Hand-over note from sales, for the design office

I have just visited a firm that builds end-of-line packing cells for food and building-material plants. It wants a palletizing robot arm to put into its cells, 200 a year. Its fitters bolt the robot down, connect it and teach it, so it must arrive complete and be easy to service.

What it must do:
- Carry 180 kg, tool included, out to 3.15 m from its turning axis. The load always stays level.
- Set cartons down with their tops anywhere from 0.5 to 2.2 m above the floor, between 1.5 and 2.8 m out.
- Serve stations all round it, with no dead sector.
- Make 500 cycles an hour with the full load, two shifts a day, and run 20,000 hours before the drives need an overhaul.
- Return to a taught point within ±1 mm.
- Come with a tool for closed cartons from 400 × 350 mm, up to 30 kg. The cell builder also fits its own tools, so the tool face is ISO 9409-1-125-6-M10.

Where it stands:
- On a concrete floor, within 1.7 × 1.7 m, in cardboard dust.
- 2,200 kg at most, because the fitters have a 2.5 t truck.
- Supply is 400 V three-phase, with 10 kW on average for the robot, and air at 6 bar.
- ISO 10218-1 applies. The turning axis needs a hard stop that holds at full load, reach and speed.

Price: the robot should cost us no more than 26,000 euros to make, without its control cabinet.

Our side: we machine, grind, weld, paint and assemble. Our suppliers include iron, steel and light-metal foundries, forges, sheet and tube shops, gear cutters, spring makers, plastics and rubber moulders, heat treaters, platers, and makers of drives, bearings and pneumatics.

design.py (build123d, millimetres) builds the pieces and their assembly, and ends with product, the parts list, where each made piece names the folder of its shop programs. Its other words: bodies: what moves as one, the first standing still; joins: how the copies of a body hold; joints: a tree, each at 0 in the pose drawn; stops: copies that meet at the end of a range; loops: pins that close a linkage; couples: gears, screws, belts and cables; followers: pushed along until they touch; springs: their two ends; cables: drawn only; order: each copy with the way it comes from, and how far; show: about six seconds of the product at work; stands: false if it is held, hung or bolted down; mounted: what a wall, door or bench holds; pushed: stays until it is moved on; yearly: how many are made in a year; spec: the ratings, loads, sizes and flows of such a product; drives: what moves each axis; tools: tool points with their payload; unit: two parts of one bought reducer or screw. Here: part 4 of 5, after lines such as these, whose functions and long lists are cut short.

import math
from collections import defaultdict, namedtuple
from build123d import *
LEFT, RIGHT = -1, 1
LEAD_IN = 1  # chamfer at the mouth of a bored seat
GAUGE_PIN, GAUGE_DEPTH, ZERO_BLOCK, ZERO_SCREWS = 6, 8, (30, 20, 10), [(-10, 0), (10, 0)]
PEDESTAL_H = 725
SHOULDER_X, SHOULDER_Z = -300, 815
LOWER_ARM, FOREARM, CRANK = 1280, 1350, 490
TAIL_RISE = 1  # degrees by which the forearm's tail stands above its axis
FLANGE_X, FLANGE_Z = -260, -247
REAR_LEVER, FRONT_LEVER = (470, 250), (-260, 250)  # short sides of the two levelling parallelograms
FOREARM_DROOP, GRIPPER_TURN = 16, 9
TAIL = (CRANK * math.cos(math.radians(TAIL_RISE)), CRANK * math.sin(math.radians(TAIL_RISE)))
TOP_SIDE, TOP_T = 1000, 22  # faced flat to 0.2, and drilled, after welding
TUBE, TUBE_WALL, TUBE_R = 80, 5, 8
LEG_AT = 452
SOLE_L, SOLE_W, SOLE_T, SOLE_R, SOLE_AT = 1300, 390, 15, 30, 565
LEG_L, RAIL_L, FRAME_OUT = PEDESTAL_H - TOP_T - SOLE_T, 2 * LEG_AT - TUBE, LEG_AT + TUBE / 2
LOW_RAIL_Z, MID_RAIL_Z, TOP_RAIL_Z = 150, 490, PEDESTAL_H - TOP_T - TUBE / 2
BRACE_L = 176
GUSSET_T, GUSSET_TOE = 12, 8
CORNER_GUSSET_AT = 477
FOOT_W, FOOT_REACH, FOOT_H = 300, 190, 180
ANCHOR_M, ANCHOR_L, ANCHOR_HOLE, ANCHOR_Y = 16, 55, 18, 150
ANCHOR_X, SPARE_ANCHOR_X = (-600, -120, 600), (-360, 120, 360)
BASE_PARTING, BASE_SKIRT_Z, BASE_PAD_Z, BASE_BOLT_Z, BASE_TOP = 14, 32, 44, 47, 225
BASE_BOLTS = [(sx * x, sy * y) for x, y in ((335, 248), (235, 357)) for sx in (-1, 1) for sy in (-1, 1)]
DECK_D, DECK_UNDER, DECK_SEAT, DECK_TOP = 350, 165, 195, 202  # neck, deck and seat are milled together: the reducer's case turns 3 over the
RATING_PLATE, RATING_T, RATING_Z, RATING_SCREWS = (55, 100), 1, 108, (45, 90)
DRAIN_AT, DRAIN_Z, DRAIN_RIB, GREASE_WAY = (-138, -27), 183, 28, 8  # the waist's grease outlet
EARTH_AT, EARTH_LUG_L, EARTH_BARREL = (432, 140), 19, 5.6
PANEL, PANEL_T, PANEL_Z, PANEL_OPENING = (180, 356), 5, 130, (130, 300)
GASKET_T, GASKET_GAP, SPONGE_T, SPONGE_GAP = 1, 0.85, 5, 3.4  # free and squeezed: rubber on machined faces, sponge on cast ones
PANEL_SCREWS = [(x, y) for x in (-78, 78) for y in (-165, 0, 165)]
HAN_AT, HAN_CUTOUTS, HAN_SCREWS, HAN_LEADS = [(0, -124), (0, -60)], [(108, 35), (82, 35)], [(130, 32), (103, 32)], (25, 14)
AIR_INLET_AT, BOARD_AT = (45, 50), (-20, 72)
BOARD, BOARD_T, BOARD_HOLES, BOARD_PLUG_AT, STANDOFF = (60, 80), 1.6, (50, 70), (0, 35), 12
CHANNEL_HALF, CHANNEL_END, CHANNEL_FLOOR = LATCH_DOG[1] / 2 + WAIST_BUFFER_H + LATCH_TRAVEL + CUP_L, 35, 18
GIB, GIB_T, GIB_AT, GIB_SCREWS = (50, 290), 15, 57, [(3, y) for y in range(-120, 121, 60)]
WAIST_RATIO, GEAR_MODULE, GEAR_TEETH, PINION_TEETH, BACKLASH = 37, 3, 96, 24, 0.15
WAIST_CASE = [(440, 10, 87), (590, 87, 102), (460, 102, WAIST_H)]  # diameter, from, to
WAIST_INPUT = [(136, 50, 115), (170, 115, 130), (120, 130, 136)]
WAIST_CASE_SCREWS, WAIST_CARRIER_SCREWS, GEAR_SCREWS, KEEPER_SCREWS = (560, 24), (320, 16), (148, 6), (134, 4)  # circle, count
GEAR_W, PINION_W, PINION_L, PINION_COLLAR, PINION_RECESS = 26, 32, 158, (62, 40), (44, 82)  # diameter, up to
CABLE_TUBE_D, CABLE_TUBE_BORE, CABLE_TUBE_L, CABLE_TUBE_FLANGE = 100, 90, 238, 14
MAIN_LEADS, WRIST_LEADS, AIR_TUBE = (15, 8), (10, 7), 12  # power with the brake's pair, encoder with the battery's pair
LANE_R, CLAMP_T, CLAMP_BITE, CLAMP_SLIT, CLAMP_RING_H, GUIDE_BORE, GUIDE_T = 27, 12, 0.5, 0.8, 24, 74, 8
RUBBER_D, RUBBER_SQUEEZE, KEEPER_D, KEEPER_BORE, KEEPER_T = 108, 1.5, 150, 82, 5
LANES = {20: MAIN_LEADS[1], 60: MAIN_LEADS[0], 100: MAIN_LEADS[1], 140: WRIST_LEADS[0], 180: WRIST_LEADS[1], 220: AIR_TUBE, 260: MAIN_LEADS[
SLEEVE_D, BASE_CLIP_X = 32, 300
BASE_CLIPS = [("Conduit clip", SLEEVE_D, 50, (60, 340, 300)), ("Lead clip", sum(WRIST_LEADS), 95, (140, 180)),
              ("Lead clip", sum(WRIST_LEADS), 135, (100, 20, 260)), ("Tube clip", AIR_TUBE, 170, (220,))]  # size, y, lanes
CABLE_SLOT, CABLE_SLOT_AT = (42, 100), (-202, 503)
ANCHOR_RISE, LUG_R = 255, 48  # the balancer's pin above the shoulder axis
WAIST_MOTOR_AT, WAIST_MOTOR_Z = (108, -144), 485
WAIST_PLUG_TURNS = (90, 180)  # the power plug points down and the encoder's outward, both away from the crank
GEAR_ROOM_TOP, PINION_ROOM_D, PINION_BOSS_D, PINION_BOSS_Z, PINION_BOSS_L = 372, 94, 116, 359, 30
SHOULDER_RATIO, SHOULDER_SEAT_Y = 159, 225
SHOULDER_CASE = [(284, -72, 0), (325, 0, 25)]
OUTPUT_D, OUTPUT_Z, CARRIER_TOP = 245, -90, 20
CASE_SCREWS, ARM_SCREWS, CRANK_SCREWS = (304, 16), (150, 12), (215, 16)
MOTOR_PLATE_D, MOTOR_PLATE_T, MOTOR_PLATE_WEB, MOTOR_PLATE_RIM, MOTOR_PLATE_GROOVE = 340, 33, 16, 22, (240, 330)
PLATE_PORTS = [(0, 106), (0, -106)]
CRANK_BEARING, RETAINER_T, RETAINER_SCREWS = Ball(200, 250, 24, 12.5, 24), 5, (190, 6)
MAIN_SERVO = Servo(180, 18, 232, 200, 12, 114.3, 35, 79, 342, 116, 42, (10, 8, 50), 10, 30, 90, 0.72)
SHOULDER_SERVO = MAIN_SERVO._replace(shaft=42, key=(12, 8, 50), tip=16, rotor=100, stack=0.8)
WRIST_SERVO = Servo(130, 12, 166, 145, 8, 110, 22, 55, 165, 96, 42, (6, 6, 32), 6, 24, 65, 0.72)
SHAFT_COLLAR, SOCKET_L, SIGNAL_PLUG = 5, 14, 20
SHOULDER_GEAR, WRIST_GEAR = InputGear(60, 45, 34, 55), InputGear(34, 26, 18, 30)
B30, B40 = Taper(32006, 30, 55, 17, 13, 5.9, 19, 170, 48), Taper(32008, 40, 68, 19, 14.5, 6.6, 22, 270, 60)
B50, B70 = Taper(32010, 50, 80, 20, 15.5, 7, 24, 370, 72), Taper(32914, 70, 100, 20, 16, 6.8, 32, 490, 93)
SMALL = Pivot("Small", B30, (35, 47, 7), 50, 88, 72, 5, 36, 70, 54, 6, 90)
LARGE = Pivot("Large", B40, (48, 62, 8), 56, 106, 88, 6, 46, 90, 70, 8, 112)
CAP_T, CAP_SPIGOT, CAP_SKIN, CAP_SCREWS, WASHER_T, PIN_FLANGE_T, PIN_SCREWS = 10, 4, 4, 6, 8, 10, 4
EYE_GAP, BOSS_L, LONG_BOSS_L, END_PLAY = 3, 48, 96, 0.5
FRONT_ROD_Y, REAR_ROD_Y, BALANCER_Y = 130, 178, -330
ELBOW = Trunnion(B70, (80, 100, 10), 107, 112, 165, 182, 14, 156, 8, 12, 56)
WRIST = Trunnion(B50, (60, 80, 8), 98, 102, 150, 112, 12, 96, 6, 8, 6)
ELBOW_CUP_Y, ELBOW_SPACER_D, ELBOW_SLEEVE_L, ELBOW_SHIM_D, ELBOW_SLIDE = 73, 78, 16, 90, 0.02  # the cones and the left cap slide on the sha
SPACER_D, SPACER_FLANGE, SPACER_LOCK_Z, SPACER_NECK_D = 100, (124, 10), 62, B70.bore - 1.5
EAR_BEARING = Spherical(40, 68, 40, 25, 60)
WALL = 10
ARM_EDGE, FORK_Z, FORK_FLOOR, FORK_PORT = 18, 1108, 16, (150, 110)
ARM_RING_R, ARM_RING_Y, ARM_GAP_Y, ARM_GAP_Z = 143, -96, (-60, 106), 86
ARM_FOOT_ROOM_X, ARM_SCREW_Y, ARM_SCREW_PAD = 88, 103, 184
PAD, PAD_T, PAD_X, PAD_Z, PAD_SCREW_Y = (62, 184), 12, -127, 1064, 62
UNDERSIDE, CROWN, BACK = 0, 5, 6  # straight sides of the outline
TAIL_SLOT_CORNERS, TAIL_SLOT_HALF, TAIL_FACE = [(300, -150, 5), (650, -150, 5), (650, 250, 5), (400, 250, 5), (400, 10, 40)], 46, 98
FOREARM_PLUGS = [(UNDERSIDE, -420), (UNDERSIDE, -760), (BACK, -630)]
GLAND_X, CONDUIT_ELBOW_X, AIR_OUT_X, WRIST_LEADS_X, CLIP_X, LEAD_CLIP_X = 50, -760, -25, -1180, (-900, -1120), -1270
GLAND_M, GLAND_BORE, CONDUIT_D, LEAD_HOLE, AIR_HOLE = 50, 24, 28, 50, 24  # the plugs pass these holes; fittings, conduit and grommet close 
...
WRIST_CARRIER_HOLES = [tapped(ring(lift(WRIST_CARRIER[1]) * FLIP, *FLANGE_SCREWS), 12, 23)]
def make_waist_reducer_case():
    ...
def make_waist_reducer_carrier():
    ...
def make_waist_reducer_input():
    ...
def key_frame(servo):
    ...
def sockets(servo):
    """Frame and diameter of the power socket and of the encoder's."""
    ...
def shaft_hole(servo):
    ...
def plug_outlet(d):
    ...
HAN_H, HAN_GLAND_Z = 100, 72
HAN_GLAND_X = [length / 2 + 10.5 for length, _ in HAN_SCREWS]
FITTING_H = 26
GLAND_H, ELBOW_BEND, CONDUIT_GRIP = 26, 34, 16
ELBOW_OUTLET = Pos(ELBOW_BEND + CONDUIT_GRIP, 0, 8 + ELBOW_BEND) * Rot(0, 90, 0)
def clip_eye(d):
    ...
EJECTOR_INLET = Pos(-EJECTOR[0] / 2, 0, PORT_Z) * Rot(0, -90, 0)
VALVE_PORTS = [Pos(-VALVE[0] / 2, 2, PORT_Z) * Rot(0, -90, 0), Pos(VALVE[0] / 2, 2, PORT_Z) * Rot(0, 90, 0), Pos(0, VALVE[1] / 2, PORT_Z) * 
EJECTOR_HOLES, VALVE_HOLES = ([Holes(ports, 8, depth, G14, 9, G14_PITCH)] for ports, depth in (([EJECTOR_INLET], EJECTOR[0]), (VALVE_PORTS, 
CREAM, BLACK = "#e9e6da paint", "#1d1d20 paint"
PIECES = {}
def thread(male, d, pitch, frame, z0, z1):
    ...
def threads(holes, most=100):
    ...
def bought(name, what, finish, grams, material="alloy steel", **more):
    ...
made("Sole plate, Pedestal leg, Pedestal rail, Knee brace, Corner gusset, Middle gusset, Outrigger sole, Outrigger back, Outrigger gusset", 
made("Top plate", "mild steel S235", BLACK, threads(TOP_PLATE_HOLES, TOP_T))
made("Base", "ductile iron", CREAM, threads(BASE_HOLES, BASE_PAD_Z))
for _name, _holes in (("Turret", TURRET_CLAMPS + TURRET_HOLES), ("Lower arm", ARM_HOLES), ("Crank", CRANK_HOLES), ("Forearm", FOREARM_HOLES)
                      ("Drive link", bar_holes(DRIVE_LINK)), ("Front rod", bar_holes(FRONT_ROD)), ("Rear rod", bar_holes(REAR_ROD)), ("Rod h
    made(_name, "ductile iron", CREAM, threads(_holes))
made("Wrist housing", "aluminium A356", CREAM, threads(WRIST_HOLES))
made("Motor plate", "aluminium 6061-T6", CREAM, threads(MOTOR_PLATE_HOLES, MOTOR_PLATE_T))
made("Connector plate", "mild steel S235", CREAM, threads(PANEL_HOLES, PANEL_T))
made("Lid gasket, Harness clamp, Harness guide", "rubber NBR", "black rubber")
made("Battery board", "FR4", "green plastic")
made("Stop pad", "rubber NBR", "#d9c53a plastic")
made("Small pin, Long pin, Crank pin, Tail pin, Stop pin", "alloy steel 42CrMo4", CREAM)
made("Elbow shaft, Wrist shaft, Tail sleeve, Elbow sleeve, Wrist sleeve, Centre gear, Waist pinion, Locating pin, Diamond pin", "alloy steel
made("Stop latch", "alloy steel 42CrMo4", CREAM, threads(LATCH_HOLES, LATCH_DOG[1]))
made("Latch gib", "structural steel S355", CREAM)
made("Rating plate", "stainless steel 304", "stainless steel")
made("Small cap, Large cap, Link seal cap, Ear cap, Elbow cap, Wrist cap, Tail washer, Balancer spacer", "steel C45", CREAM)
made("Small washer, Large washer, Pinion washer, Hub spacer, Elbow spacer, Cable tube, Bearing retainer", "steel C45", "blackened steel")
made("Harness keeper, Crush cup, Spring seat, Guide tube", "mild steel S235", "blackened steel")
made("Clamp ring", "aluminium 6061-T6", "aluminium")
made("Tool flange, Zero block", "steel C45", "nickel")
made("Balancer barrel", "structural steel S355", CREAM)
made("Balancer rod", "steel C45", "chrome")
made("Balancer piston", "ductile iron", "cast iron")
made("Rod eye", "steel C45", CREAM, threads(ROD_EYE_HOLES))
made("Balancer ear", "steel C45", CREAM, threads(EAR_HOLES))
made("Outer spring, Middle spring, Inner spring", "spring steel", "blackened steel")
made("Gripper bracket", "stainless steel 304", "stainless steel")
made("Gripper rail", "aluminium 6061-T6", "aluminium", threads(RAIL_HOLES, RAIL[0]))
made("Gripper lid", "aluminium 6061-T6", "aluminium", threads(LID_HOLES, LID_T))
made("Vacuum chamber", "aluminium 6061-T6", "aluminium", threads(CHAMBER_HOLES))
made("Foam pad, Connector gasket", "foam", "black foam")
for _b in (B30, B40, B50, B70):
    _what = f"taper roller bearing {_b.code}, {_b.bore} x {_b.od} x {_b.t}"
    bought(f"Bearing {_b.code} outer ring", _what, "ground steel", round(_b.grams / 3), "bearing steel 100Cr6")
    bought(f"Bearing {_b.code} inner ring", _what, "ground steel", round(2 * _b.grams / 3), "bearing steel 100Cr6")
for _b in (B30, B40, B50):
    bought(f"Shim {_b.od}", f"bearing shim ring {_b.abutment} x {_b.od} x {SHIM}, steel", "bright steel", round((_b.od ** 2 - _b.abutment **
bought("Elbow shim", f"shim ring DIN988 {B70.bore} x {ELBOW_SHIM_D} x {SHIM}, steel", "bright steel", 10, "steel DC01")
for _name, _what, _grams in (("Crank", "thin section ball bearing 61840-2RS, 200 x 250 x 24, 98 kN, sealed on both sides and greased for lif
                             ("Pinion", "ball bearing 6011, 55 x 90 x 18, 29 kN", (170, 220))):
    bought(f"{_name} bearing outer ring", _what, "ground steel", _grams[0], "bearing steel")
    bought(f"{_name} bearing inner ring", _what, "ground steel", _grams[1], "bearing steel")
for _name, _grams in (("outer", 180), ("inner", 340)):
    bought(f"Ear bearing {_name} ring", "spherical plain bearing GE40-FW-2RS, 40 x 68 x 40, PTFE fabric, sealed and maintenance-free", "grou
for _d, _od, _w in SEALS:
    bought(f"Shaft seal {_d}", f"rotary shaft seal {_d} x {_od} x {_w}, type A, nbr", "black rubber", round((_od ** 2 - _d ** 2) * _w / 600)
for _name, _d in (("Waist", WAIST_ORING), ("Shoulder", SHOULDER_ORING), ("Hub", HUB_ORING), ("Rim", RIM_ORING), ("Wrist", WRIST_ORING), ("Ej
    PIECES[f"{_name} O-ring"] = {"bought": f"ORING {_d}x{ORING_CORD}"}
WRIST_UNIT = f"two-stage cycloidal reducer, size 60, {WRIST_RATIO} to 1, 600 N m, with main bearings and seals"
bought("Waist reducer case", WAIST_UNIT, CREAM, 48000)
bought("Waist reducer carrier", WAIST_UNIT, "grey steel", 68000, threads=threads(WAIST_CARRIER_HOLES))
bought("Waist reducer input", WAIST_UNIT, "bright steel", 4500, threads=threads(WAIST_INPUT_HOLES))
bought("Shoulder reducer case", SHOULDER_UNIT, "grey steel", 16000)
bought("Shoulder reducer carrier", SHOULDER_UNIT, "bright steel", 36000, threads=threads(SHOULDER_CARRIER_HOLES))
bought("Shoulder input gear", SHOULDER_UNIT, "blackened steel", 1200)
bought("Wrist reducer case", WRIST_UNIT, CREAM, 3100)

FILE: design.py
bought("Wrist reducer carrier", WRIST_UNIT, "bright steel", 5900, threads=threads(WRIST_CARRIER_HOLES))
bought("Wrist input gear", WRIST_UNIT, "blackened steel", 280)
for _name, _servo, _what, _grams in (("Main", MAIN_SERVO, "AC servo motor 400 V 5.5 kW, 35 N m to 1500 rpm, 3000 rpm at most, with 24 V brake, absolute encoder, thermal protector and oil seal", (21000, 9000, 4500, 700)),
                                     ("Shoulder", SHOULDER_SERVO, "AC servo motor 400 V 7.5 kW, 48 N m to 1500 rpm, 3000 rpm at most, with 24 V brake, absolute encoder and thermal protector", (22000, 12500, 4500, 700)),
                                     ("Wrist", WRIST_SERVO, "AC servo motor 400 V 1.8 kW, 11.5 N m to 1500 rpm, 3000 rpm at most, with 24 V brake, absolute encoder, thermal protector and oil seal", (6500, 2400, 1500, 400))):
    _power, _signal = ([thread(True, d - 6, 1, f, 3, SOCKET_L)] for f, d in sockets(_servo))
    bought(f"{_name} servo stator", _what, BLACK, _grams[0], threads=_power)
    bought(f"{_name} servo rotor", _what, "bright steel", _grams[1], threads=threads(shaft_hole(_servo)))
    bought(f"{_name} servo brake", _what, "grey steel", _grams[2])
    bought(f"{_name} servo encoder", _what, BLACK, _grams[3], "aluminium", threads=_signal)
for _name, _d, _what in (("Main power plug", MAIN_SERVO.plug, "6 pins, 630 V 55 A"), ("Wrist power plug", WRIST_SERVO.plug, "6 pins, 630 V 28 A"), ("Encoder plug", SIGNAL_PLUG, "10 pins, 60 V 3 A")):
    bought(_name, f"keyed angled circular connector plug, {_what}", "black plastic", 4 * _d, "zinc", threads=[thread(False, _d - 6, 1, lift(0), 3, SOCKET_L)])
bought("Power connector", "heavy-duty connector 24 B with hood, modular, 690 V 70 A", "dark grey paint", 800, "aluminium")
bought("Signal connector", "heavy-duty connector 16 B with hood, 40 pins, 250 V 10 A", "dark grey paint", 560, "aluminium")
bought("Air inlet", "push-in bulkhead union M22x1, 12 mm tube, 10 bar", "nickel", 70, "brass", threads=[thread(True, 22, 1, lift(0), 0, -24)])
for _d in (AIR_TUBE, HOSE):
    bought(f"Push-in fitting {_d}", f"straight G1/4 stud coupling with hexagon collar, push-in for {_d} mm air tube, 10 bar", "nickel", 3 * _d, "brass", threads=[thread(True, G14, G14_PITCH, lift(0), 0, -7)])
bought("Standoff", "hexagon standoff M3 x 12, tapped through", "brass", 2, "brass", threads=[thread(False, 3, 0.5, lift(0), 0, STANDOFF)])
bought("Buffer", "polyurethane stop buffer 48 x 28, stud M10", "#d9c53a plastic", 90, "polyurethane on steel", threads=[thread(True, 10, 1.5, lift(0), 0, -16)])
bought("Waist buffer", "polyurethane stop buffer 40 x 16, stud M8", "#d9c53a plastic", 45, "polyurethane on steel", threads=[thread(True, 8, 1.25, lift(0), 0, -12)])
bought("Blanking plug", "rubber blanking plug for a 94 mm hole", "black rubber", 45, "rubber EPDM")
for _name, _what in (("Conduit gland", "straight"), ("Conduit elbow", "90 degree")):
    bought(_name, f"{_what} divisible two-shell conduit fitting M{GLAND_M}x1.5 for {CONDUIT_D} mm slit conduit", "black plastic", 60, "PA6", threads=[thread(True, GLAND_M, 1.5, lift(0), 0, -WALL)])
for _d in (AIR_HOLE, LEAD_HOLE):
    bought(f"Grommet {_d}", f"slit rubber grommet for a {_d} mm hole, {WALL} mm wall", "black rubber", _d // 6, "rubber EPDM")
bought("Earth lug", "crimp ring terminal M8, bare, 4-6 mm2", "tin", 2, "copper")
for _name, _d, _what in (("Tube", AIR_TUBE, "air tube"), ("Lead", sum(WRIST_LEADS), "of cable"), ("Conduit", SLEEVE_D, "conduit")):
    bought(f"{_name} clip", f"one-hole saddle for {_d} mm {_what}, cushioned steel band, M5 fixing", "black plastic", _d // 2 + 1, "zinc steel")
bought("Ejector", "multi-stage vacuum ejector, 6 bar, 340 l/min, with silencer", "#c0202c paint", 380, "aluminium", threads=threads(EJECTOR_HOLES))
bought("Air valve", "air throttle valve with two outlets, G1/4, 10 bar", "nickel", 150, "aluminium", threads=threads(VALVE_HOLES))
bought("Grease plug", "taper screw plug DIN906 M10x1, steel, hexagon socket 5", "zinc steel", 4, "mild steel S235", threads=[{**thread(True, 10, 1, lift(0), 0, -8), "taper": "1:16"}])
bought("Grease nipple", "drive-in flush grease nipple DIN3405 D1, 6 mm shank", "zinc steel", 1, "mild steel S235")
bought("Main key", "parallel key DIN6885 A 10 x 8 x 50, steel C45", "bright steel", 30, "steel C45")
bought("Shoulder key", "parallel key DIN6885 A 12 x 8 x 50, steel C45", "bright steel", 36, "steel C45")
bought("Wrist key", "parallel key DIN6885 A 6 x 6 x 32, steel C45", "bright steel", 9, "steel C45")
bought("Rod bush", "wrapped composite bush 40 x 44 x 20", "tin-plated steel", 39, "mild steel strip with sintered bronze and PTFE lining")
bought("Rod wiper", "metal-cased rod wiper 40 x 50 x 5/8, nbr", "black rubber", 12, "rubber")
bought("Wear band", "piston guide tape 9.7 x 1.5, bronze-filled PTFE, cut for a 200 mm bore", "brown plastic", 28, "PTFE", flexible=True)
bought("Floor anchor", "wedge anchor M16", "zinc steel", 85, threads=[thread(True, ANCHOR_M, 2, lift(0), 0, ANCHOR_L)])
PIECES.update({"Anchor nut": {"bought": "ISO4032 M16"}, "Anchor washer": {"bought": "ISO7089 M16"}, "Base washer": {"bought": "ISO7089 M20"},
               "Plate washer": {"bought": "ISO7089 M12", "finish": CREAM}, "Piston nut": {"bought": "ISO7040 M20"}, "Dowel": {"bought": "ISO2338 10x20"}})

# ---- Where each link stands
BASE_AT = lift(PEDESTAL_H)
LATCH_AT = BASE_AT * LATCH_FRAME
ARM_AT = BASE_AT * Pos(SHOULDER_X, 0, SHOULDER_Z)
DROOP = Rot(0, -FOREARM_DROOP, 0)
CRANK_AT = ARM_AT * DROOP * Rot(0, -TAIL_RISE, 0)
TRIANGLE_AT = ARM_AT * lift(LOWER_ARM)
FOREARM_AT = TRIANGLE_AT * DROOP
WRIST_AT = Pos((FOREARM_AT * Pos(-FOREARM, 0, 0)).position)
HANGING = Rot(0, 90, 0)
LINK_AT = Pos((FOREARM_AT * Pos(TAIL[0], 0, TAIL[1])).position) * HANGING
REAR_ROD_AT = TRIANGLE_AT * Pos(REAR_LEVER[0], REAR_ROD_Y, REAR_LEVER[1]) * HANGING
FRONT_ROD_AT = WRIST_AT * Pos(FRONT_LEVER[0], FRONT_ROD_Y, FRONT_LEVER[1]) * DROOP
BALANCER_AT = ARM_AT * Pos(0, BALANCER_Y, ANCHOR_RISE)
EAR_AT = BALANCER_AT * lift(BALANCER_L) * Rot(0, 180, 0)
TOOL_AT = WRIST_AT * Pos(FLANGE_X, 0, FLANGE_Z) * Rot(0, 0, GRIPPER_TURN)

# ---- Copies, in the order of assembly
PLACES, BODIES, JOINS, ORDER = defaultdict(list), defaultdict(list), [], []
BENCH = [ORDER]  # the list of steps that is being filled
X, Y, Z = Vector(1, 0, 0), Vector(0, 1, 0), Vector(0, 0, 1)


def out(frame):
    return frame.z_axis.direction


def copies(name, body, *places):
    PLACES[name] += places
    names = [f"{name}-{k + 1}" for k in range(len(PLACES[name]) - len(places), len(PLACES[name]))]
    BODIES[body] += names
    return names


def step(names, way, travel):
    BENCH[-1].append({"put": names, "from": [round(v, 6) for v in way], "travel": travel})
    return names


def fit(name, body, place, travel=80, way=None):
    return step(copies(name, body, place), out(place) if way is None else way, travel)[0]


def fit_all(name, body, places, travel=60):
    return step(copies(name, body, *places), out(places[0]), travel)


def screws(body, frames, m, length, kind="Screw", finish="blackened steel", run_up=2):
    name = f"{kind} M{m}x{length}"
    standard = {"Screw": "ISO4762", "Countersunk screw": "ISO10642", "Set screw": "ISO4026"}[kind]
    PIECES.setdefault(name, {"bought": f"{standard} M{m}x{length}", "finish": finish})
    return fit_all(name, body, frames, length + run_up)


def join(a, b, how):
    JOINS.append([a, b, how])


def start_group(name):
    BENCH[-1].append({"group": name, "steps": []})
    BENCH.append(BENCH[-1][-1]["steps"])


def fit_group(way, travel):
    BENCH.pop()
    step(["@" + BENCH[-1][-1]["group"]], way, travel)


def body_of(copy):
    return next(body for body, members in BODIES.items() if copy in members)


def fit_bearing(b, place, outer_body, inner_body, way):
    """Gives the name of the inner ring."""
    return step(copies(f"Bearing {b.code} outer ring", outer_body, place) + copies(f"Bearing {b.code} inner ring", inner_body, place), way, 45)[1]


def fit_shim(b, body, place, travel=20):
    fit(f"Shim {b.od}", body, place, travel)


def lock_screw(body, frame, depth):
    """A set screw whose tip stands that deep under the frame."""
    screws(body, [frame * lift(LOCK_L - depth)], 8, LOCK_L, "Set screw")


def fit_nipple(frame, piece):
    join(fit("Grease nipple", body_of(piece), frame, 6), piece, "press")


def fit_nipple_cap(name, body, frame, t, travel):
    """The nipple is pressed in on the bench, with an anvil in the cap's hollow."""
    start_group(f"{name.lower()} {len(PLACES[name]) + 1}")
    fit_nipple(frame * lift(t), fit(name, body, frame))
    fit_group(out(frame), travel)


def fit_zero_block(body, frame):
    fit("Zero block", body, frame, 20)
    screws(body, spots(frame * lift(ZERO_BLOCK[2]), ZERO_SCREWS), 4, 16)


def fit_clips(name, body, frames, travel=60):
    fit_all(name, body, frames, travel)
    screws(body, [f * lift(2) for f in frames], 5, 12, finish="zinc steel")


def fit_rubber(name, t, body, face, screw_l):
    fit(name, body, face * lift(RUBBER_SQUEEZE / 2 - t), 30)
    fit("Harness keeper", body, face, 80, (Y + out(face)).normalized())
    screws(body, ring(face * lift(KEEPER_T), *KEEPER_SCREWS), 6, screw_l)


def fit_seal(size, body, place, housing, way, travel=60):
    join(fit(f"Shaft seal {size[0]}", body, place, travel, way), housing, "press")


def fit_pivot_seal(size, body, mouth, housing, way, travel=60):
    """The open side lies on the mouth's frame, whose z points at the bearings."""
    fit_seal(size, body, mouth * lift(size[2]) * FLIP, housing, way, travel)


def fit_pin(name, p, body, frame, travel=160):
    pin = fit(name, body, frame, travel)
    screws(body, ring(frame * lift(PIN_FLANGE_T), p.flange_pcd, PIN_SCREWS, 45), p.flange_m, 25, finish="zinc steel")
    return pin


def fit_end_washer(p, frame, body):
    fit(f"{p.name} washer", body, frame * lift(-CAP_SPIGOT), 20)
    screws(body, [frame * lift(WASHER_T - CAP_SPIGOT)], 10, 25, "Countersunk screw", "zinc steel")


def fit_cap(p, frame, body, through=False):
    if through:
        cap = fit("Link seal cap", body, frame, 20)
    else:
        fit_nipple_cap(f"{p.name} cap", body, frame, CAP_T, 20)
    screws(body, ring(frame * lift(CAP_T), p.cap_pcd, CAP_SCREWS), p.cap_m, 20, "Countersunk screw", "zinc steel")
    if through:
        fit_pivot_seal(p.seal, body, frame * lift(CAP_T - 1) * FLIP, cap, out(frame))


def fit_eye(p, frame, eye, pin, pin_body, through=False):
    """Seal, two bearings face to face, end washer, shim and cap, all from the cap's side."""
    way, eye_body = out(frame), body_of(eye)
    fit_pivot_seal(p.seal, eye_body, frame * lift(2 - p.width), eye, way)
    for place in (lift(-CAP_SPIGOT - 2 * p.bearing.t), lift(-CAP_SPIGOT) * FLIP):
        join(fit_bearing(p.bearing, frame * place, eye_body, pin_body, way), pin, "press")
    if not through:
        fit_end_washer(p, frame, pin_body)
    fit_shim(p.bearing, eye_body, frame * lift(-CAP_SPIGOT))
    fit_cap(p, frame, eye_body, through)


MOTORS, OUTLETS = {}, {}

def fit_motor(axis, name, servo, body, frame, plug_turns, gear=None, rotor_turn=0):
    """The pinion is keyed and screwed to the shaft on the bench; then the motor goes in and is plugged."""
    rotor, shaft = f"{axis} rotor", frame * Rot(0, 0, rotor_turn)
    start_group(f"{axis} motor")
    MOTORS[axis] = copies(f"{name} servo stator", body, frame) + copies(f"{name} servo rotor", rotor, shaft)
    step(MOTORS[axis] + copies(f"{name} servo brake", body, frame) + copies(f"{name} servo encoder", body, frame), out(frame), 100)
    fit(f"{name} key", rotor, shaft * key_frame(servo), 20)
    if gear:
        fit("Wrist input gear" if gear is WRIST_GEAR else "Shoulder input gear", rotor, shaft, 90, -out(frame))
        screws(rotor, [shaft * lift(-servo.shaft_l - gear.head_l) * FLIP], servo.tip, gear.screw_l)
    else:
        pinion = shaft * lift(-SHAFT_COLLAR - PINION_L)
        race = pinion * lift(PINION_COLLAR[1])
        start_group("waist pinion")
        fit("Waist pinion", rotor, pinion)
        join(step(copies("Pinion bearing outer ring", body, race) + copies("Pinion bearing inner ring", rotor, race), Z, 130)[1], "Waist pinion-1", "press")
        fit_group(-Z, 90)
        fit("Pinion washer", rotor, pinion * lift(PINION_RECESS[1]) * FLIP, 100)
        screws(rotor, [pinion * lift(PINION_RECESS[1] - WASHER_T) * FLIP], 10, 25, "Countersunk screw", "zinc steel")
    fit_group(out(frame), 200)
    screw_l, power_plug = (25, "Wrist power plug") if servo is WRIST_SERVO else (35, "Main power plug")
    screws(body, ring(frame * lift(servo.flange), servo.pcd, 4, 45), servo.screw, screw_l, finish="zinc steel")
    OUTLETS[axis] = []
    for plug, (socket, d), plug_turn in zip((power_plug, "Encoder plug"), sockets(servo), plug_turns):
        fit(plug, body, frame * socket * Rot(0, 0, plug_turn), SOCKET_L)
        OUTLETS[axis].append(frame * socket * Rot(0, 0, plug_turn) * plug_outlet(d))


def weld(name, place, to, way=Z):
    piece = fit(name, "frame", place, 120, way)
    for other in to:
        join(piece, other, "weld")  # MAG fillet welds
    return piece


def upright(x, y, reach):
    """A gusset that stands on a sole and reaches out that way."""
    return Location(Plane((x, y, SOLE_T), x_dir=reach, z_dir=reach.cross(Z))) * lift(-GUSSET_T / 2)


def build_pedestal():
    legs, soles, tops, inner, slant = {}, {}, [], LEG_AT - TUBE / 2, BRACE_L / math.sqrt(8)
    for sy in (LEFT, RIGHT):
        start_group(f"side frame {'left' if sy == LEFT else 'right'}")
        sole = soles[sy] = weld("Sole plate", Pos(0, sy * SOLE_AT, SOLE_T / 2) * Rot(90 - 90 * sy, 0, 0) * lift(-SOLE_T / 2), [])
        for sx in (-1, 1):
            legs[sx, sy] = weld("Pedestal leg", Pos(sx * LEG_AT, sy * LEG_AT, SOLE_T + LEG_L / 2) * HANGING, [sole])
        pair = [legs[-1, sy], legs[1, sy]]
        for z, sz in ((SOLE_T + TUBE / 2, 1), (TOP_RAIL_Z, -1)):
            rail = weld("Pedestal rail", Pos(0, sy * LEG_AT, z), pair + [sole] * (sz > 0), sy * Y)
            for sx in (-1, 1):
                middle, long_side = (sx * (inner - slant), sy * LEG_AT, z + sz * (TUBE / 2 + slant)), Vector(-sx, 0, sz)
                weld("Knee brace", Location(Plane(middle, x_dir=long_side.cross(Y), z_dir=Y)), [legs[sx, sy], rail], sy * Y)
            if sz > 0:
                weld("Middle gusset", upright(0, sy * FRAME_OUT, sy * Y), [sole, rail], sy * Y)
        tops.append(rail)
        for sx in (-1, 1):
            weld("Corner gusset", upright(sx * CORNER_GUSSET_AT, sy * FRAME_OUT, sy * Y), [sole, legs[sx, sy]], sy * Y)
        fit_group(sy * Y, 100)
        if sy == LEFT:
            ties = [(sx, z, weld("Pedestal rail", Pos(sx * LEG_AT, 0, z) * Rot(0, 0, 90), [legs[sx, LEFT]], sx * X))
                    for sx, z in ((-1, LOW_RAIL_Z), (1, LOW_RAIL_Z), (-1, MID_RAIL_Z), (-1, TOP_RAIL_Z), (1, TOP_RAIL_Z))]
    for sx, z, rail in ties:
        join(rail, legs[sx, RIGHT], "weld")
        if z == TOP_RAIL_Z:
            tops.append(rail)
        if z == LOW_RAIL_Z:
            back = weld("Outrigger back", Pos(sx * FRAME_OUT, 0, SOLE_T + FOOT_H / 2) * Rot(0, sx * 90, 0), [rail], sx * X)
            foot = weld("Outrigger sole", Pos(sx * (FRAME_OUT + FOOT_REACH / 2), 0), [back], sx * X)
            for sy in (LEFT, RIGHT):
                weld("Outrigger gusset", upright(sx * (FRAME_OUT + GUSSET_T), sy * (FOOT_W / 2 - GUSSET_T), sx * X), [back, foot], sx * X)
    top = weld("Top plate", lift(PEDESTAL_H - TOP_T), tops)
    for name, frame in zip(("Locating pin", "Diamond pin"), LOCATOR_FRAMES):
        join(fit(name, "frame", BASE_AT * frame), top, "press")
    anchors = [Pos(x, sy * (SOLE_AT + ANCHOR_Y)) for x in ANCHOR_X for sy in (LEFT, RIGHT)]
    held = fit_all("Floor anchor", "frame", anchors)
    fit_all("Anchor washer", "frame", [f * lift(SOLE_T) for f in anchors])
    fit_all("Anchor nut", "frame", [f * lift(SOLE_T + 3) for f in anchors])
    return [*soles.values(), *held]


PANEL_AT = BASE_AT * PANEL_FRAME * lift(SPONGE_GAP)
BOARD_PLACE = PANEL_AT * Pos(*BOARD_AT, -STANDOFF) * FLIP


def build_base():
    """The stop goes in while its inner gib can be reached. A cup that folds pushes its long screw out through the end wall."""
    fit("Base", "frame", BASE_AT)
    start_group("stop latch")
    fit("Stop latch", "stop latch", LATCH_AT)
    for face in DOG_FRAMES:
        fit("Waist buffer", "stop latch", LATCH_AT * face, 50)
    fit_group(Z, 80)
    for gib in GIB_FRAMES:
        fit("Latch gib", "frame", BASE_AT * gib)
        screws("frame", spots(BASE_AT * gib * lift(GIB_T), GIB_SCREWS), 12, 40, "Countersunk screw")
    for head in CUP_SCREW_FRAMES:
        fit("Crush cup", "frame", BASE_AT * head * lift(-CHANNEL_END) * FLIP, way=Z)
        screws("frame", [BASE_AT * head], 8, 120, finish=CREAM)
    fit("Rating plate", "frame", BASE_AT * RATING_FRAME, 20)
    screws("frame", spots(BASE_AT * RATING_FRAME * lift(RATING_T), four(RATING_SCREWS)), 3, 6, finish="zinc steel")


def build_waist():
    """Turret, reducer and base are screwed together from below, and then lifted onto the pedestal."""
    seat, mesh = BASE_AT * lift(DECK_SEAT), math.degrees(math.atan2(WAIST_MOTOR_AT[1], WAIST_MOTOR_AT[0]))
    gear = seat * Rot(0, 0, mesh) * lift(WAIST_INPUT[1][2])
    start_group("waist")
    step(copies("Waist reducer carrier", "frame", seat) + copies("Waist reducer case", "turret", seat) + copies("Waist reducer input", "centre gear", seat * Rot(0, 0, mesh)), Z, 100)
    fit_seal(TUBE_SEAL, "frame", seat * lift(1), "Waist reducer carrier-1", -Z)
    fit("Centre gear", "centre gear", gear)
    screws("centre gear", ring(gear * lift(GEAR_W), *GEAR_SCREWS), 8, 40)
    fit("Waist O-ring", "turret", seat * lift(WAIST_CASE[1][2] - ORING_GROOVE[1] / 2))
    start_group("turret")
    fit_seal(TUBE_SEAL, "turret", BASE_AT * lift(GEAR_ROOM_TOP + TUBE_SEAL[2] + 1) * FLIP, fit("Turret", "turret", BASE_AT), -Z, 120)
    join(fit("Stop pin", "turret", BASE_AT * STOP_FRAME), "Turret-1", "press")
    fit_group(Z, 120)
    screws("turret", ring(seat * lift(WAIST_CASE[1][1]) * FLIP, *WAIST_CASE_SCREWS), 12, 30, finish=CREAM)
    fit("Outlet O-ring", "frame", seat * Pos(*DRAIN_AT, ORING_GROOVE[1] / 2), 20, -Z)
    start_group("base")
    build_base()
    fit_group(-Z, 120)
    screws("frame", ring(BASE_AT * lift(DECK_UNDER) * FLIP, *WAIST_CARRIER_SCREWS), 16, 55)
    fit("Cable tube", "frame", BASE_AT * lift(DECK_UNDER), 420, -Z)
    fit_rubber("Harness guide", GUIDE_T, "frame", BASE_AT * lift(DECK_UNDER - CABLE_TUBE_FLANGE) * FLIP, 30)
    for (name, *_), frame in zip(BASE_CLIPS, BASE_CLIP_FRAMES):
        fit_clips(name, "frame", [BASE_AT * frame])
    fit("Clamp ring", "turret", BASE_AT * CLAMP_PAD.frame, 40, (Y - X + 2 * Z).normalized())  # slantwise under the motor's shelf
    fit_rubber("Harness clamp", CLAMP_T, "turret", BASE_AT * CLAMP_PAD.frame * lift(CLAMP_RING_H), 40)
    fit_group(Z, 100)
    for bolt in spots(BASE_AT * lift(BASE_BOLT_Z), BASE_BOLTS):
        fit("Base washer", "frame", bolt, 30)
        screws("frame", [bolt * lift(3)], 20, 70)
    fit_all("Grease plug", "turret", [BASE_AT * f for f in WAIST_PORT_FRAMES], 12)
    fit("Grease plug", "frame", BASE_AT * DRAIN_FRAME, 12)
    fit_motor("waist", "Main", MAIN_SERVO, "turret", BASE_AT * WAIST_MOTOR_FRAME * Rot(0, 0, 180), WAIST_PLUG_TURNS, rotor_turn=mesh + 180 / PINION_TEETH)

    fit("Connector gasket", "frame", PANEL_AT * lift(-(SPONGE_T + SPONGE_GAP) / 2))
    start_group("connector plate")
    face = PANEL_AT * lift(PANEL_T)
    fit("Connector plate", "frame", PANEL_AT)
    for name, at, size in zip(("Power connector", "Signal connector"), spots(face, HAN_AT), HAN_SCREWS):
        fit(name, "frame", at)
        screws("frame", spots(at * lift(5), four(size)), 4, 10, finish="zinc steel")
    fit("Air inlet", "frame", face * Pos(*AIR_INLET_AT))
    fit_all("Standoff", "frame", spots(BOARD_PLACE * lift(-STANDOFF), four(BOARD_HOLES)))
    screws("frame", spots(face * Pos(*BOARD_AT), four(BOARD_HOLES)), 3, 10, finish="zinc steel")
    fit("Battery board", "frame", BOARD_PLACE)
    screws("frame", spots(BOARD_PLACE * lift(BOARD_T), four(BOARD_HOLES)), 3, 6, finish="zinc steel")
    fit_group(out(face), 80)
    screws("frame", spots(face, PANEL_SCREWS), 6, 20, finish="zinc steel")
    fit("Earth lug", "frame", BASE_AT * EARTH_FRAME, 20)
    screws("frame", [BASE_AT * EARTH_FRAME * lift(1)], 8, 12, finish="zinc steel")


def build_shoulder():
    """The lower arm is screwed to its reducer through the hollow crank; the crank by long screws through its own."""
    fit_pin("Long pin", SMALL, "turret", BASE_AT * LUG_FRAME)
    start_group("lower arm")
    fit("Lower arm", "lower arm", ARM_AT)
    race = ARM_AT * side(ORIGIN, ARM_RING_Y, RIGHT)
    retainer = CRANK_AT * side(ORIGIN, ARM_RING_Y + CRANK_BEARING.width, RIGHT)
    start_group("crank")
    crank = fit("Crank", "crank", CRANK_AT)
    join(step(copies("Crank bearing outer ring", "lower arm", race) + copies("Crank bearing inner ring", "crank", race), Y, 60)[1], crank, "press")
    fit("Bearing retainer", "crank", retainer, 20)
    screws("crank", ring(retainer * lift(RETAINER_T), *RETAINER_SCREWS), 4, 12, "Countersunk screw")
    fit_group(-Y, 60)
    fit_group(Z, 700)
    for way, axis, body, link_at in ((RIGHT, "shoulder", "lower arm", ARM_AT), (LEFT, "crank", "crank", CRANK_AT)):
        seat, output = BASE_AT * CHEEKS[way], link_at * side(ORIGIN, way * SHOULDER_SEAT_Y, way)
        cover = seat * lift(SHOULDER_CASE[1][2])
        start_group(f"{axis} reducer")
        step(copies("Shoulder reducer case", "turret", seat) + copies("Shoulder reducer carrier", body, output), way * Y, 150)
        for name in ("Hub O-ring", "Rim O-ring"):
            fit(name, body, output * lift(OUTPUT_Z + ORING_GROOVE[1] / 2), 20, -way * Y)
        fit("Grease plug", body, output * lift(OUTPUT_Z) * FLIP, 12)
        fit_group(way * Y, 150)
        if way == RIGHT:
            screws(body, ring(ARM_AT * side(ORIGIN, ARM_SCREW_Y, LEFT), *ARM_SCREWS), 16, 55)
        else:
            screws(body, ring(output, *CRANK_SCREWS), 12, 110)
        fit("Shoulder O-ring", "turret", cover * lift(-ORING_GROOVE[1] / 2))
        motor_plate = fit("Motor plate", "turret", cover)
        fit_all("Plate washer", "turret", ring(cover * lift(MOTOR_PLATE_WEB), *CASE_SCREWS), 30)
        screws("turret", ring(cover * lift(MOTOR_PLATE_WEB + 2.5), *CASE_SCREWS), 12, 65, finish=CREAM)
        fit_seal(INPUT_SEAL, "turret", cover * lift(MOTOR_PLATE_T - MOTOR_PLATE_SEAT.steps[1][1] + INPUT_SEAL[2]) * FLIP, motor_plate, way * Y)
        fit_all("Grease plug", "turret", spots(cover * lift(MOTOR_PLATE_T), PLATE_PORTS), 12)
        fit_motor(axis, "Shoulder", SHOULDER_SERVO, "turret", cover * lift(MOTOR_PLATE_T), [90 + 90 * way] * 2, SHOULDER_GEAR)
    fit_all("Buffer", "turret", [BASE_AT * f for f in BUFFER_FRAMES])
    fit("Buffer", "turret", BASE_AT * REAR_BUFFER_FRAME, 30)
    fit_zero_block("turret", BASE_AT * CHEEK_MARK_FRAME)
    fit_zero_block("lower arm", ARM_AT * ARM_MARK_FRAME)
    fit_clips("Conduit clip", "lower arm", [ARM_AT * f for f in SLEEVE_CLIP_FRAMES], 220)
    fit_all("Buffer", "lower arm", [ARM_AT * f for f in TAIL_BUFFER_FRAMES])
    fit("Stop pad", "lower arm", ARM_AT * PAD_FRAME)
    screws("lower arm", spots(ARM_AT * PAD_FRAME * lift(PAD_T), PAD_SCREWS), 8, 25, "Countersunk screw", "zinc steel")
    for plug in fit_all("Blanking plug", "lower arm", [ARM_AT * f for f in ARM_PLUG_FRAMES]):
        join(plug, "Lower arm-1", "snap")


def build_elbow():
    """The forearm takes its bearings on the bench, on a dummy shaft. The real one pushes that out from the right, with its cap on; the left cap and the nut close the stack."""
    start_group("forearm")
    forearm = fit("Forearm", "forearm", FOREARM_AT)
    fit_nipple(FOREARM_AT * ELBOW_NIPPLE, forearm)
    fit("Elbow spacer", "lower arm", TRIANGLE_AT * side(ORIGIN, -ELBOW_CUP_Y, RIGHT), 200)
    for way in (LEFT, RIGHT):
        cup = TRIANGLE_AT * side(ORIGIN, way * ELBOW_CUP_Y, way)
        fit_bearing(B70, cup, "forearm", "lower arm", out(cup))
        fit("Elbow sleeve", "lower arm", cup * lift(B70.t))
        fit_pivot_seal(ELBOW.seal, "forearm", TRIANGLE_AT * side(ORIGIN, way * (ELBOW.hub - LEAD_IN), -way), forearm, out(cup))
    fit_group(Z, 400)
    for way in (RIGHT, LEFT):
        face = TRIANGLE_AT * side(ORIGIN, way * ELBOW.face, way)
        fit("Elbow shim", "lower arm", face * lift(-ELBOW.spigot), 260)
        if way == RIGHT:
            start_group("elbow shaft")
            join(fit("Elbow shaft", "lower arm", TRIANGLE_AT * side(ORIGIN, 0, RIGHT)), fit("Elbow cap", "lower arm", face, 540, -Y), "press")
            fit_group(Y, 540)
        else:
            fit("Elbow cap", "lower arm", face, 260)
        screws("lower arm", ring(face * lift(ELBOW.cap_t), ELBOW.cap_pcd, ELBOW.screws), ELBOW.cap_m, 30, finish=CREAM)
    spacer = TRIANGLE_AT * side(ORIGIN, -COLLAR_Y, LEFT)
    fit("Balancer spacer", "lower arm", spacer, 200)
    for lock in SPACER_LOCKS:
        screws("lower arm", [spacer * lock * lift((SPACER_NECK_D - SPACER_D) / 2 + 16)], 12, 16, "Set screw")
    upper, lower = (LINK_AT * seat.frame for seat in bar_seats(DRIVE_LINK))
    start_group("drive link")
    link = fit("Drive link", "drive link", LINK_AT)
    fit_eye(LARGE, upper, link, "Tail pin-1", "forearm", through=True)
    fit_nipple(LINK_AT * LINK_NIPPLE, link)
    fit_group(X, 200)
    fit_pin("Tail pin", LARGE, "forearm", FOREARM_AT * TAIL_FRAME, 220)
    end = FOREARM_AT * side(TAIL, -TAIL_FACE - END_PLAY, LEFT)
    fit("Tail sleeve", "forearm", FOREARM_AT * side(TAIL, LINK_BEARING_Y, LEFT), 100)
    fit("Tail washer", "forearm", end)
    screws("forearm", [end * lift(WASHER_T)], 10, 25, "Countersunk screw")
    fit_eye(LARGE, lower, link, fit_pin("Crank pin", LARGE, "crank", CRANK_AT * CRANK_PIN_FRAME, 120), "crank")
    for at in FOREARM_PLUGS:
        join(fit("Blanking plug", "forearm", FOREARM_AT * on_forearm(*at)), forearm, "snap")
    for hole, at in ((AIR_HOLE, (CROWN, AIR_OUT_X)), (LEAD_HOLE, (BACK, WRIST_LEADS_X))):
        join(fit(f"Grommet {hole}", "forearm", FOREARM_AT * on_forearm(*at), 30), forearm, "snap")
    fit("Conduit gland", "forearm", FOREARM_AT * on_forearm(CROWN, GLAND_X))
    fit("Conduit elbow", "forearm", FOREARM_AT * on_forearm(BACK, CONDUIT_ELBOW_X))

def build_wrist():
    seat, output = WRIST_AT * WRIST_SEAT_FRAME, WRIST_AT * WRIST_SEAT_FRAME * Rot(0, 0, GRIPPER_TURN)
    start_group("wrist")
    step(copies("Wrist reducer case", "wrist", seat) + copies("Wrist reducer carrier", "flange", output), Z, 60)
    fit("Wrist O-ring", "wrist", seat * lift(WRIST_CASE[2][2] - ORING_GROOVE[1] / 2))
    housing = fit("Wrist housing", "wrist", WRIST_AT)
    screws("wrist", ring(seat * lift(WRIST_CASE[1][1]) * FLIP, *WRIST_CASE_SCREWS), 8, 30, finish=CREAM)
    fit("Grease plug", "wrist", WRIST_AT * WRIST_PORT_FRAME, 12)
    fit_motor("flange", "Wrist", WRIST_SERVO, "wrist", WRIST_AT * WRIST_MOTOR_FRAME, (0, 0), WRIST_GEAR)
    fit_clips("Lead clip", "wrist", [WRIST_AT * FLOOR_CLIP_FRAME])
    fit("Outlet O-ring", "flange", TOOL_AT * FLANGE_WAY * lift(FLANGE_L + ORING_GROOVE[1] / 2), 20, -Z)
    flange = fit("Tool flange", "flange", TOOL_AT, 60, -Z)
    screws("flange", ring(TOOL_AT * lift(TOOL_RECESS[1]) * FLIP, *FLANGE_SCREWS), 12, 55)
    join(fit("Dowel", "flange", TOOL_AT * Pos(TOOL_PCD / 2, 0, 13) * FLIP), flange, "press")
    fit("Grease plug", "flange", TOOL_AT * FLANGE_PORT, 12)
    fit_zero_block("wrist", WRIST_AT * WRIST_MARK_FRAME)
    fit_zero_block("flange", TOOL_AT * FLANGE_MARK_FRAME)
    fit_group(-X, 200)
    join(fit("Wrist shaft", "forearm", FOREARM_AT * side(NOSE_AT, 0, LEFT), 320), "Forearm-1", "press")
    screws("forearm", [FOREARM_AT * f * lift(WRIST_RELIEF_D / 2 + 50 + f.position.Z) for f in WRIST_LOCKS], 12, 50, "Set screw")
    fit("Wrist sleeve", "forearm", WRIST_AT * side(ORIGIN, WRIST.hub, RIGHT), 260)
    for way in (LEFT, RIGHT):
        face = WRIST_AT * side(ORIGIN, way * WRIST.face, way)
        fit_pivot_seal(WRIST.seal, "wrist", WRIST_AT * side(ORIGIN, way * (WRIST.ear + 2), way), housing, out(face), 260)
        join(fit_bearing(B50, face * lift(-WRIST.spigot) * FLIP, "wrist", "forearm", out(face)), "Wrist shaft-1", "press")
        fit_shim(B50, "wrist", face * lift(-WRIST.spigot), 220)
        fit_nipple_cap("Wrist cap", "wrist", face, WRIST.cap_t, 80)
        screws("wrist", ring(face * lift(WRIST.cap_t), WRIST.cap_pcd, WRIST.screws), WRIST.cap_m, 25, "Countersunk screw", "zinc steel")
    fit_clips("Tube clip", "forearm", [FOREARM_AT * f for f in CLIP_FRAMES])
    fit_clips("Lead clip", "forearm", [FOREARM_AT * LEAD_CLIP_FRAME])
    fit_clips("Tube clip", "wrist", [WRIST_AT * WRIST_CLIP_FRAME])


def build_levelling():
    hub = TRIANGLE_AT * TRIANGLE_HUB
    start_group("triangular plate")
    triangle = fit("Triangular plate", "triangle", TRIANGLE_AT)
    join(fit_bearing(B40, hub * lift(-HUB_CUPS[1]) * FLIP, "triangle", "lower arm", -Y), "Elbow shaft-1", "press")
    fit_pivot_seal(HUB_SEAL, "triangle", hub * lift(2 - TRIANGLE_HUB_L), triangle, -Y)
    fit_group(Y, 120)
    fit("Hub spacer", "lower arm", hub * lift(-HUB_CUPS[1]))
    join(fit_bearing(B40, hub * lift(-HUB_CUPS[0]), "triangle", "lower arm", Y), "Elbow shaft-1", "press")
    fit_end_washer(LARGE, hub, "lower arm")
    fit_cap(LARGE, hub, "triangle")
    rear = [("Small pin", "triangle", TRIANGLE_AT * TRIANGLE_REAR), ("Small pin", "turret", BASE_AT * POST_FRAME)]
    front = [("Small pin", "wrist", WRIST_AT * HORN_FRAME), ("Long pin", "triangle", TRIANGLE_AT * TRIANGLE_FRONT)]
    for name, bar, at, ends in (("Rear rod", REAR_ROD, REAR_ROD_AT, rear), ("Front rod", FRONT_ROD, FRONT_ROD_AT, front)):
        rod = fit(name, name.lower(), at, 200)
        for seat, (pin, body, frame) in zip(bar_seats(bar), ends):
            fit_eye(SMALL, at * seat.frame, rod, fit_pin(pin, SMALL, body, frame), body)


def build_balancer():
    """Closed in a press, drawn to length by its jack screws, and pinned on with the lower arm upright."""
    low, high = BALANCER_AT * lift(HEAD_Z[0]), BALANCER_AT * lift(HEAD_Z[1]) * FLIP
    start_group("balancer")
    head = fit("Rod head", "balancer barrel", low)
    join(fit("Rod bush", "balancer barrel", low * lift(HEAD_FLOOR - BUSH[2]), 100), head, "press")
    join(fit("Rod wiper", "balancer barrel", low, 20, -Z), head, "press")
    fit("Balancer rod", "balancer rod", BALANCER_AT * lift(ROD_EYE_TOP), 150)
    eye = fit("Rod eye", "balancer rod", BALANCER_AT, 40, -Z)
    lock_screw("balancer rod", BALANCER_AT * EYE_LOCK, (SMALL.width - TURNED["Balancer rod"].outside[0][0]) / 2)
    start_group("spring guide")
    seat = fit("Spring seat", "balancer barrel", BALANCER_AT * lift(SPRING_SEAT))
    join(fit("Guide tube", "balancer barrel", BALANCER_AT * lift(SPRING_SEAT + GUIDE_TUBE_UP)), seat, "weld")
    fit_group(Z, 750)
    for name, spring in SPRINGS.items():
        fit(name, "balancer barrel", BALANCER_AT * lift(spring.seat), 750)
    fit("Balancer piston", "balancer rod", BALANCER_AT * lift(PISTON_Z))
    fit("Piston nut", "balancer rod", BALANCER_AT * lift(PISTON_Z + PISTON_CUP[0][2]))
    BENCH[-1].append({"put": copies("Wear band", "balancer rod", BALANCER_AT * lift(PISTON_Z)), "in_place": "wound"})
    fit("Balancer barrel", "balancer barrel", low * lift(HEAD_L), 750)
    start_group("balancer head")
    fit("Blind head", "balancer barrel", high)
    fit("Balancer ear", "balancer barrel", EAR_AT, 40, Z)
    screws("balancer barrel", spots(high * lift(HEAD_FLOOR), EAR_SCREWS), 10, 45)
    screws("balancer barrel", ring(high * FLIP, *JACK_HOLES), 12, 16, "Set screw")
    fit_group(Z, 60)
    for end in (low, high):
        lock_screw("balancer barrel", end * HEAD_LOCK, (HEAD_D - BARREL_THREAD) / 2)
    fit_group(-Y, 80)
    fit_eye(SMALL, BALANCER_AT * ROD_EYE_SEAT.frame, eye, "Long pin-1", "turret")
    face = EAR_AT * EAR_SEAT.frame
    middle = face * lift(-LARGE.width / 2)
    join(step(copies("Ear bearing outer ring", "balancer barrel", middle) + copies("Ear bearing inner ring", "lower arm", middle), -Y, 60)[1], "Elbow shaft-1", "press")
    fit_end_washer(LARGE, middle * lift(EAR_BEARING.width / 2 + CAP_SPIGOT), "lower arm")
    fit_shim(B40, "balancer barrel", face * lift(-EAR_SPIGOT))
    fit("Ear cap", "balancer barrel", face, 30)
    screws("balancer barrel", ring(face * lift(CAP_T), LARGE.cap_pcd, CAP_SCREWS), LARGE.cap_m, 20, "Countersunk screw")
    fit("Grease plug", "balancer barrel", face * lift(CAP_T), 12)


LID_TOP = TOOL_AT * lift(LID_Z)
AIR_PORTS = [LID_TOP * Pos(*VALVE_AT) * port for port in VALVE_PORTS] + [f * EJECTOR_INLET for f in spots(LID_TOP, EJECTOR_AT)]


def build_gripper():
    fit("Gripper bracket", "flange", TOOL_AT, 40, -Z)
    screws("flange", ring(TOOL_AT * lift(-BRACKET_T) * FLIP, TOOL_PCD, TOOL_SCREWS, 30), 10, 20)
    floor = LID_TOP * lift(-LID_T - GASKET_GAP - CHAMBER_T)
    start_group("vacuum pad")
    chamber = fit("Vacuum chamber", "flange", floor)
    fit("Lid gasket", "flange", floor * lift(CHAMBER_T - (GASKET_T - GASKET_GAP) / 2))
    fit("Gripper lid", "flange", LID_TOP * lift(-LID_T))
    screws("flange", spots(LID_TOP, LID_SCREWS), 5, 25, "Countersunk screw")
    join(fit("Foam pad", "flange", floor * lift(-FOAM_T), 40, -Z), chamber, "glue")
    fit_all("Gripper rail", "flange", [LID_TOP * Rot(0, 0, turn) * Pos(RAIL_X, 0, RAIL[1] / 2) for turn in (0, 180)])
    screws("flange", spots(LID_TOP * lift(RAIL[1]), RAIL_SCREWS), 6, 40)
    fit("Air valve", "flange", LID_TOP * Pos(*VALVE_AT))
    fit_all("Ejector O-ring", "flange", spots(LID_TOP * lift(ORING_GROOVE[1] / 2), EJECTOR_AT))
    fit_all("Ejector", "flange", spots(LID_TOP, EJECTOR_AT))
    screws("flange", spots(LID_TOP * lift(EJECTOR[2]), UNIT_SCREWS), 4, 45, finish="zinc steel")
    for port in AIR_PORTS:
        fit(f"Push-in fitting {AIR_TUBE if port is AIR_PORTS[0] else HOSE}", "flange", port, 10)
    fit_group(-Z, 80)
    for way in (-1, 1):
        screws("flange", [LID_TOP * Pos(way * BRACKET_W / 2, y, RAIL[1] / 2) * Rot(0, way * 90, 0) for y in RAIL_SIDE_SCREWS], 8, 20, run_up=10)


MOUNTED = build_pedestal()
build_waist()
build_shoulder()
build_elbow()
build_wrist()
build_levelling()
build_balancer()
build_gripper()


# ---- Harness and air line
BLUE = "#1e8fe0 plastic"
CONDUIT_END = (10, 120)  # from the elbow axis; it still lies on the cross tube with the elbow wide open


def via(body, frame, *points):
    """Points in a frame: x, y, z, and the direction where it is given."""
    return [(body, (frame * Pos(*p[:3])).position, (frame * Pos(p[3])).position - frame.position if p[3:] else None) for p in points]


def cable(d, points, finish="black rubber"):
    through = []
    for k, (body, at, way) in enumerate(points):
        if way is None:
            way = (at - points[k - 1][1]).normalized() + (points[k + 1][1] - at).normalized()
        through.append([body, [round(v, 1) for v in at], [round(v, 3) for v in way.normalized()]])
    return {"d": d, "finish": finish, "through": through}


def in_base_clip(lane):
    frame, d, lanes = next((frame, d, lanes) for frame, (_, d, _, lanes) in zip(BASE_CLIP_FRAMES, BASE_CLIPS) if lane in lanes)
    eye = BASE_AT * frame * Pos(clip_eye(d)) * Rot(0, 360 * lanes.index(lane) / len(lanes), 0)
    return via("frame", eye, (0, 0, (d - LANES[lane]) / 2, Y))


def through_waist(socket, offset, lane, behind=20):
    """From the connector plate across to its clip, under the deck and up the cable tube."""
    x, y = LANE_R * math.cos(math.radians(lane)), LANE_R * math.sin(math.radians(lane))
    return (via("frame", PANEL_AT * Pos(*socket, PANEL_T), (*offset, -behind, -Z)) + in_base_clip(lane)
            + via("frame", BASE_AT, (90, y, 60 + x, -X), (x, y, 150, Z)) + via("turret", BASE_AT * CLAMP_PAD.frame, (x, y, CLAMP_RING_H, Z)))


def plugged(body, outlet):
    return via(body, outlet, (0, 0, 0, -Z))


def shoulder_lead(axis, way, k, lane):
    x, z = CABLE_SLOT_AT[0] + 8 - 16 * k, CABLE_SLOT_AT[1] - 5
    route = via("turret", BASE_AT, (-90 - 20 * k, way * (80 - 18 * k), z + 20), (x, way * 215, z, way * Y), (x, way * 262, z + 6), (x + 8, way * 410, 600))
    return cable(MAIN_LEADS[k], through_waist(HAN_AT[k], (9 * way, 0), lane) + route + plugged("turret", OUTLETS[axis][k]), "grey rubber")


def waist_lead(k, lane):
    """Both leads pass under the crank's sweep and rise at the motor's front; the encoder's goes on up its corner, outboard of the crank."""
    power, encoder = [(-120, 0, 135, Z)], [(-120, 120, 15), (-108, -56, 135, Z), (-100, -60, 320, Z)]
    route = via("turret", BASE_AT * WAIST_MOTOR_FRAME, *(power, encoder)[k])
    return cable(MAIN_LEADS[k], through_waist(HAN_AT[k], (-27, 0), lane) + route + plugged("turret", OUTLETS["waist"][k]))


def up_the_arm(x=0, y=0):
    """Across the shoulder axis, up the lower arm's back wall, and over the cross tube into the forearm, where the conduit ends free. x, y: the place in the conduit."""
    route = via("turret", BASE_AT, (-130, y, 560 + x, Z - 2 * X), (SHOULDER_X + x, y - 25, 770, Z)) + via("lower arm", ARM_AT, (x, y - 25, 130, Z))
    for clip in SLEEVE_CLIP_FRAMES:
        route += via("lower arm", ARM_AT * Pos(x, y) * clip, (*clip_eye(SLEEVE_D), -Y))
    route += via("lower arm", ARM_AT * Pos(x, y), (-30, 50, 890), (-45, 12, FORK_Z), (-88, 0, LOWER_ARM - 20, Z))
    return route + via("forearm", FOREARM_AT, (CONDUIT_END[0] + x / 2, y, CONDUIT_END[1] - x, 3 * X + 2 * Z))


def service_loop(x, y, back):
    """Under the forearm's crown. Opening the elbow to 160 degrees winds 100 more onto the cross tube, and draws this loop from R70 to R55."""
    return via("forearm", FOREARM_AT, (165, y + 45, 215 - x, X), (235 - x, y + 20, 145, -3 * Z - Y), (155, back, 75 + x, -5 * X - Y))


GLAND_AT, ELBOW_FITTING_AT = FOREARM_AT * on_forearm(CROWN, GLAND_X), FOREARM_AT * on_forearm(BACK, CONDUIT_ELBOW_X)
ARCH = [(-150, 352, -X), (-291, 280), (-476, 156), (-620, 66)]  # from the elbow axis
CONDUIT = via("forearm", GLAND_AT, (0, 0, GLAND_H - CONDUIT_GRIP, Z)) + via("forearm", TRIANGLE_AT, *((x, 0, *rest) for x, *rest in ARCH)) + via(
    "forearm", ELBOW_FITTING_AT * ELBOW_OUTLET, (0, 0, -CONDUIT_GRIP, -Z))


def wrist_lead(k, lane):
    """From the forearm's clip it hangs in a loop to the clip on the wrist's floor, which is still slack with the forearm 15 degrees up."""
    y, place = 3.5 - 8.5 * k, (4 - 10 * k, 5.5 - k)
    outside = via("forearm", GLAND_AT, (0, 0, -WALL, Z))
    outside += CONDUIT + via("forearm", ELBOW_FITTING_AT, (0, 0, 8, -Z), (0, 0, -WALL, -Z), (-70, 0, -80, -X))
    outside += via("forearm", FOREARM_AT * on_forearm(BACK, WRIST_LEADS_X), (110, 0, -55, -X), (0, 0, -WALL / 2, Z - X))
    outside += via("forearm", FOREARM_AT * LEAD_CLIP_FRAME, (*clip_eye(sum(WRIST_LEADS)), -Y))
    loop = via("wrist", WRIST_AT * Pos(y, y), (-135, 88, -15, -X - 3 * Z)) + via("wrist", WRIST_AT * Pos(y, 0) * FLOOR_CLIP_FRAME, (*clip_eye(sum(WRIST_LEADS)), -Y))
    return cable(WRIST_LEADS[k], through_waist(HAN_AT[k], (27, 0), lane) + up_the_arm(*place) + service_loop(*place, y - 5) + [(body, at + y * Y, way) for body, at, way in outside]
                 + loop + via("wrist", WRIST_AT, (-147 - 15 * k, -79 - 11 * k, 48 * k - 53, 3 * Z - X)) + plugged("wrist", OUTLETS["flange"][k]))


def air_line():
    route = through_waist(AIR_INLET_AT, ORIGIN, 220, 24) + up_the_arm(0, -6) + service_loop(0, -6, -35)
    route += via("forearm", FOREARM_AT * on_forearm(CROWN, AIR_OUT_X), (0, 0, -WALL, Z), (0, 0, 4, Z))
    route += via("forearm", TRIANGLE_AT, (-175, -14, 312, -X), *((x, -22, z - 16) for x, z in ARCH[1:])) + via("forearm", ELBOW_FITTING_AT, (0, -34, 18))
    for clip in CLIP_FRAMES:
        route += via("forearm", FOREARM_AT * clip, (*clip_eye(AIR_TUBE), Y))
    route += via("forearm", WRIST_AT, (70, -95, 102))  # a bow beside the wrist, for the forearm's whole range
    route += via("wrist", WRIST_AT, (-120, -245, 45)) + via("wrist", WRIST_AT * WRIST_CLIP_FRAME, (*clip_eye(AIR_TUBE), -Y))
    route += via("wrist", WRIST_AT, (-450, -60, 85), (-645, -60, -125, -Z), (-560, -205, -315))  # the loop is still slack at half a turn of the flange either way
    return cable(AIR_TUBE, route + via("flange", AIR_PORTS[0], (0, 0, FITTING_H, -Z), (0, 0, 4, -Z)), BLUE)


def hose(source, ejector, *points):
    ends = [via("flange", AIR_PORTS[k], (0, 0, 4, way), (0, 0, FITTING_H, way)) for k, way in ((source, Z), (ejector, -Z))]
    return cable(HOSE, ends[0] + via("flange", LID_TOP, *points) + ends[1][::-1])


def floor_lead(d, start, y, finish="black rubber"):
    """Over the back of the pedestal and along the floor to the cabinet."""
    return cable(d, start + via("frame", lift(0), (590, y, 620, -Z), (560, y + 130, 300), (580, 340 + y / 4, d / 2 + SOLE_T + 1, Y)), finish)


CABLES = [
    shoulder_lead("shoulder", RIGHT, 0, 60), shoulder_lead("shoulder", RIGHT, 1, 100), shoulder_lead("crank", LEFT, 0, 300), shoulder_lead("crank", LEFT, 1, 260),
    waist_lead(0, 340), waist_lead(1, 20), wrist_lead(0, 140), wrist_lead(1, 180), cable(CONDUIT_D, CONDUIT, "black plastic"), cable(SLEEVE_D, up_the_arm(), "black plastic"),
    cable(5, via("frame", BOARD_PLACE * Pos(*BOARD_PLUG_AT), (0, 0, BOARD_T, Z), (0, 30, 45, Y)) + via("frame", PANEL_AT * Pos(*HAN_AT[1], PANEL_T), (0, 10, -20, Z))),
    air_line(), hose(1, 3), hose(2, 4, (-150, 110, PORT_Z, Y)),
    *(floor_lead(d, via("frame", PANEL_AT * Pos(*at, PANEL_T), (x, 0, HAN_GLAND_Z, X)), y) for d, at, x, y in zip(HAN_LEADS, HAN_AT, HAN_GLAND_X, (-80, 50))),
    floor_lead(AIR_TUBE, via("frame", PANEL_AT * Pos(*AIR_INLET_AT, PANEL_T), (0, 0, 4, Z), (0, 0, 22, Z)), 150, BLUE),
    floor_lead(5, via("frame", BASE_AT * EARTH_FRAME, (EARTH_LUG_L, 0, EARTH_BARREL / 2, X)), 190, "#7fa32c plastic"),
]


def placed(name, piece):
    return [place * piece for place in PLACES[name]]


if __name__ == "__main__":
    assembly = Compound(children=[
        *placed("Sole plate", make_sole_plate()),  # Sole plate
        *placed("Pedestal leg", make_pedestal_leg()),  # Pedestal leg
        *placed("Pedestal rail", make_pedestal_rail()),  # Pedestal rail
        *placed("Knee brace", make_knee_brace()),  # Knee brace
        *placed("Middle gusset", make_middle_gusset()),  # Middle gusset
        *placed("Corner gusset", make_corner_gusset()),  # Corner gusset
        *placed("Outrigger back", make_outrigger_back()),  # Outrigger back
        *placed("Outrigger sole", make_outrigger_sole()),  # Outrigger sole
        *placed("Outrigger gusset", make_outrigger_gusset()),  # Outrigger gusset
        *placed("Top plate", make_top_plate()),  # Top plate
        *placed("Locating pin", make_locating_pin()),  # Locating pin
        *placed("Diamond pin", make_diamond_pin()),  # Diamond pin
        *placed("Floor anchor", make_floor_anchor()),  # Floor anchor
        *placed("Anchor washer", rings([(30, 0, 3)], 17)),  # Anchor washer

        *placed("Anchor nut", hex_nut(16, 24, 14.8)),  # Anchor nut
        *placed("Waist reducer carrier", make_waist_reducer_carrier()),  # Waist reducer carrier
        *placed("Waist reducer case", make_waist_reducer_case()),  # Waist reducer case
        *placed("Waist reducer input", make_waist_reducer_input()),  # Waist reducer input
        *placed("Shaft seal 100", shaft_seal(TUBE_SEAL)),  # Shaft seal 100
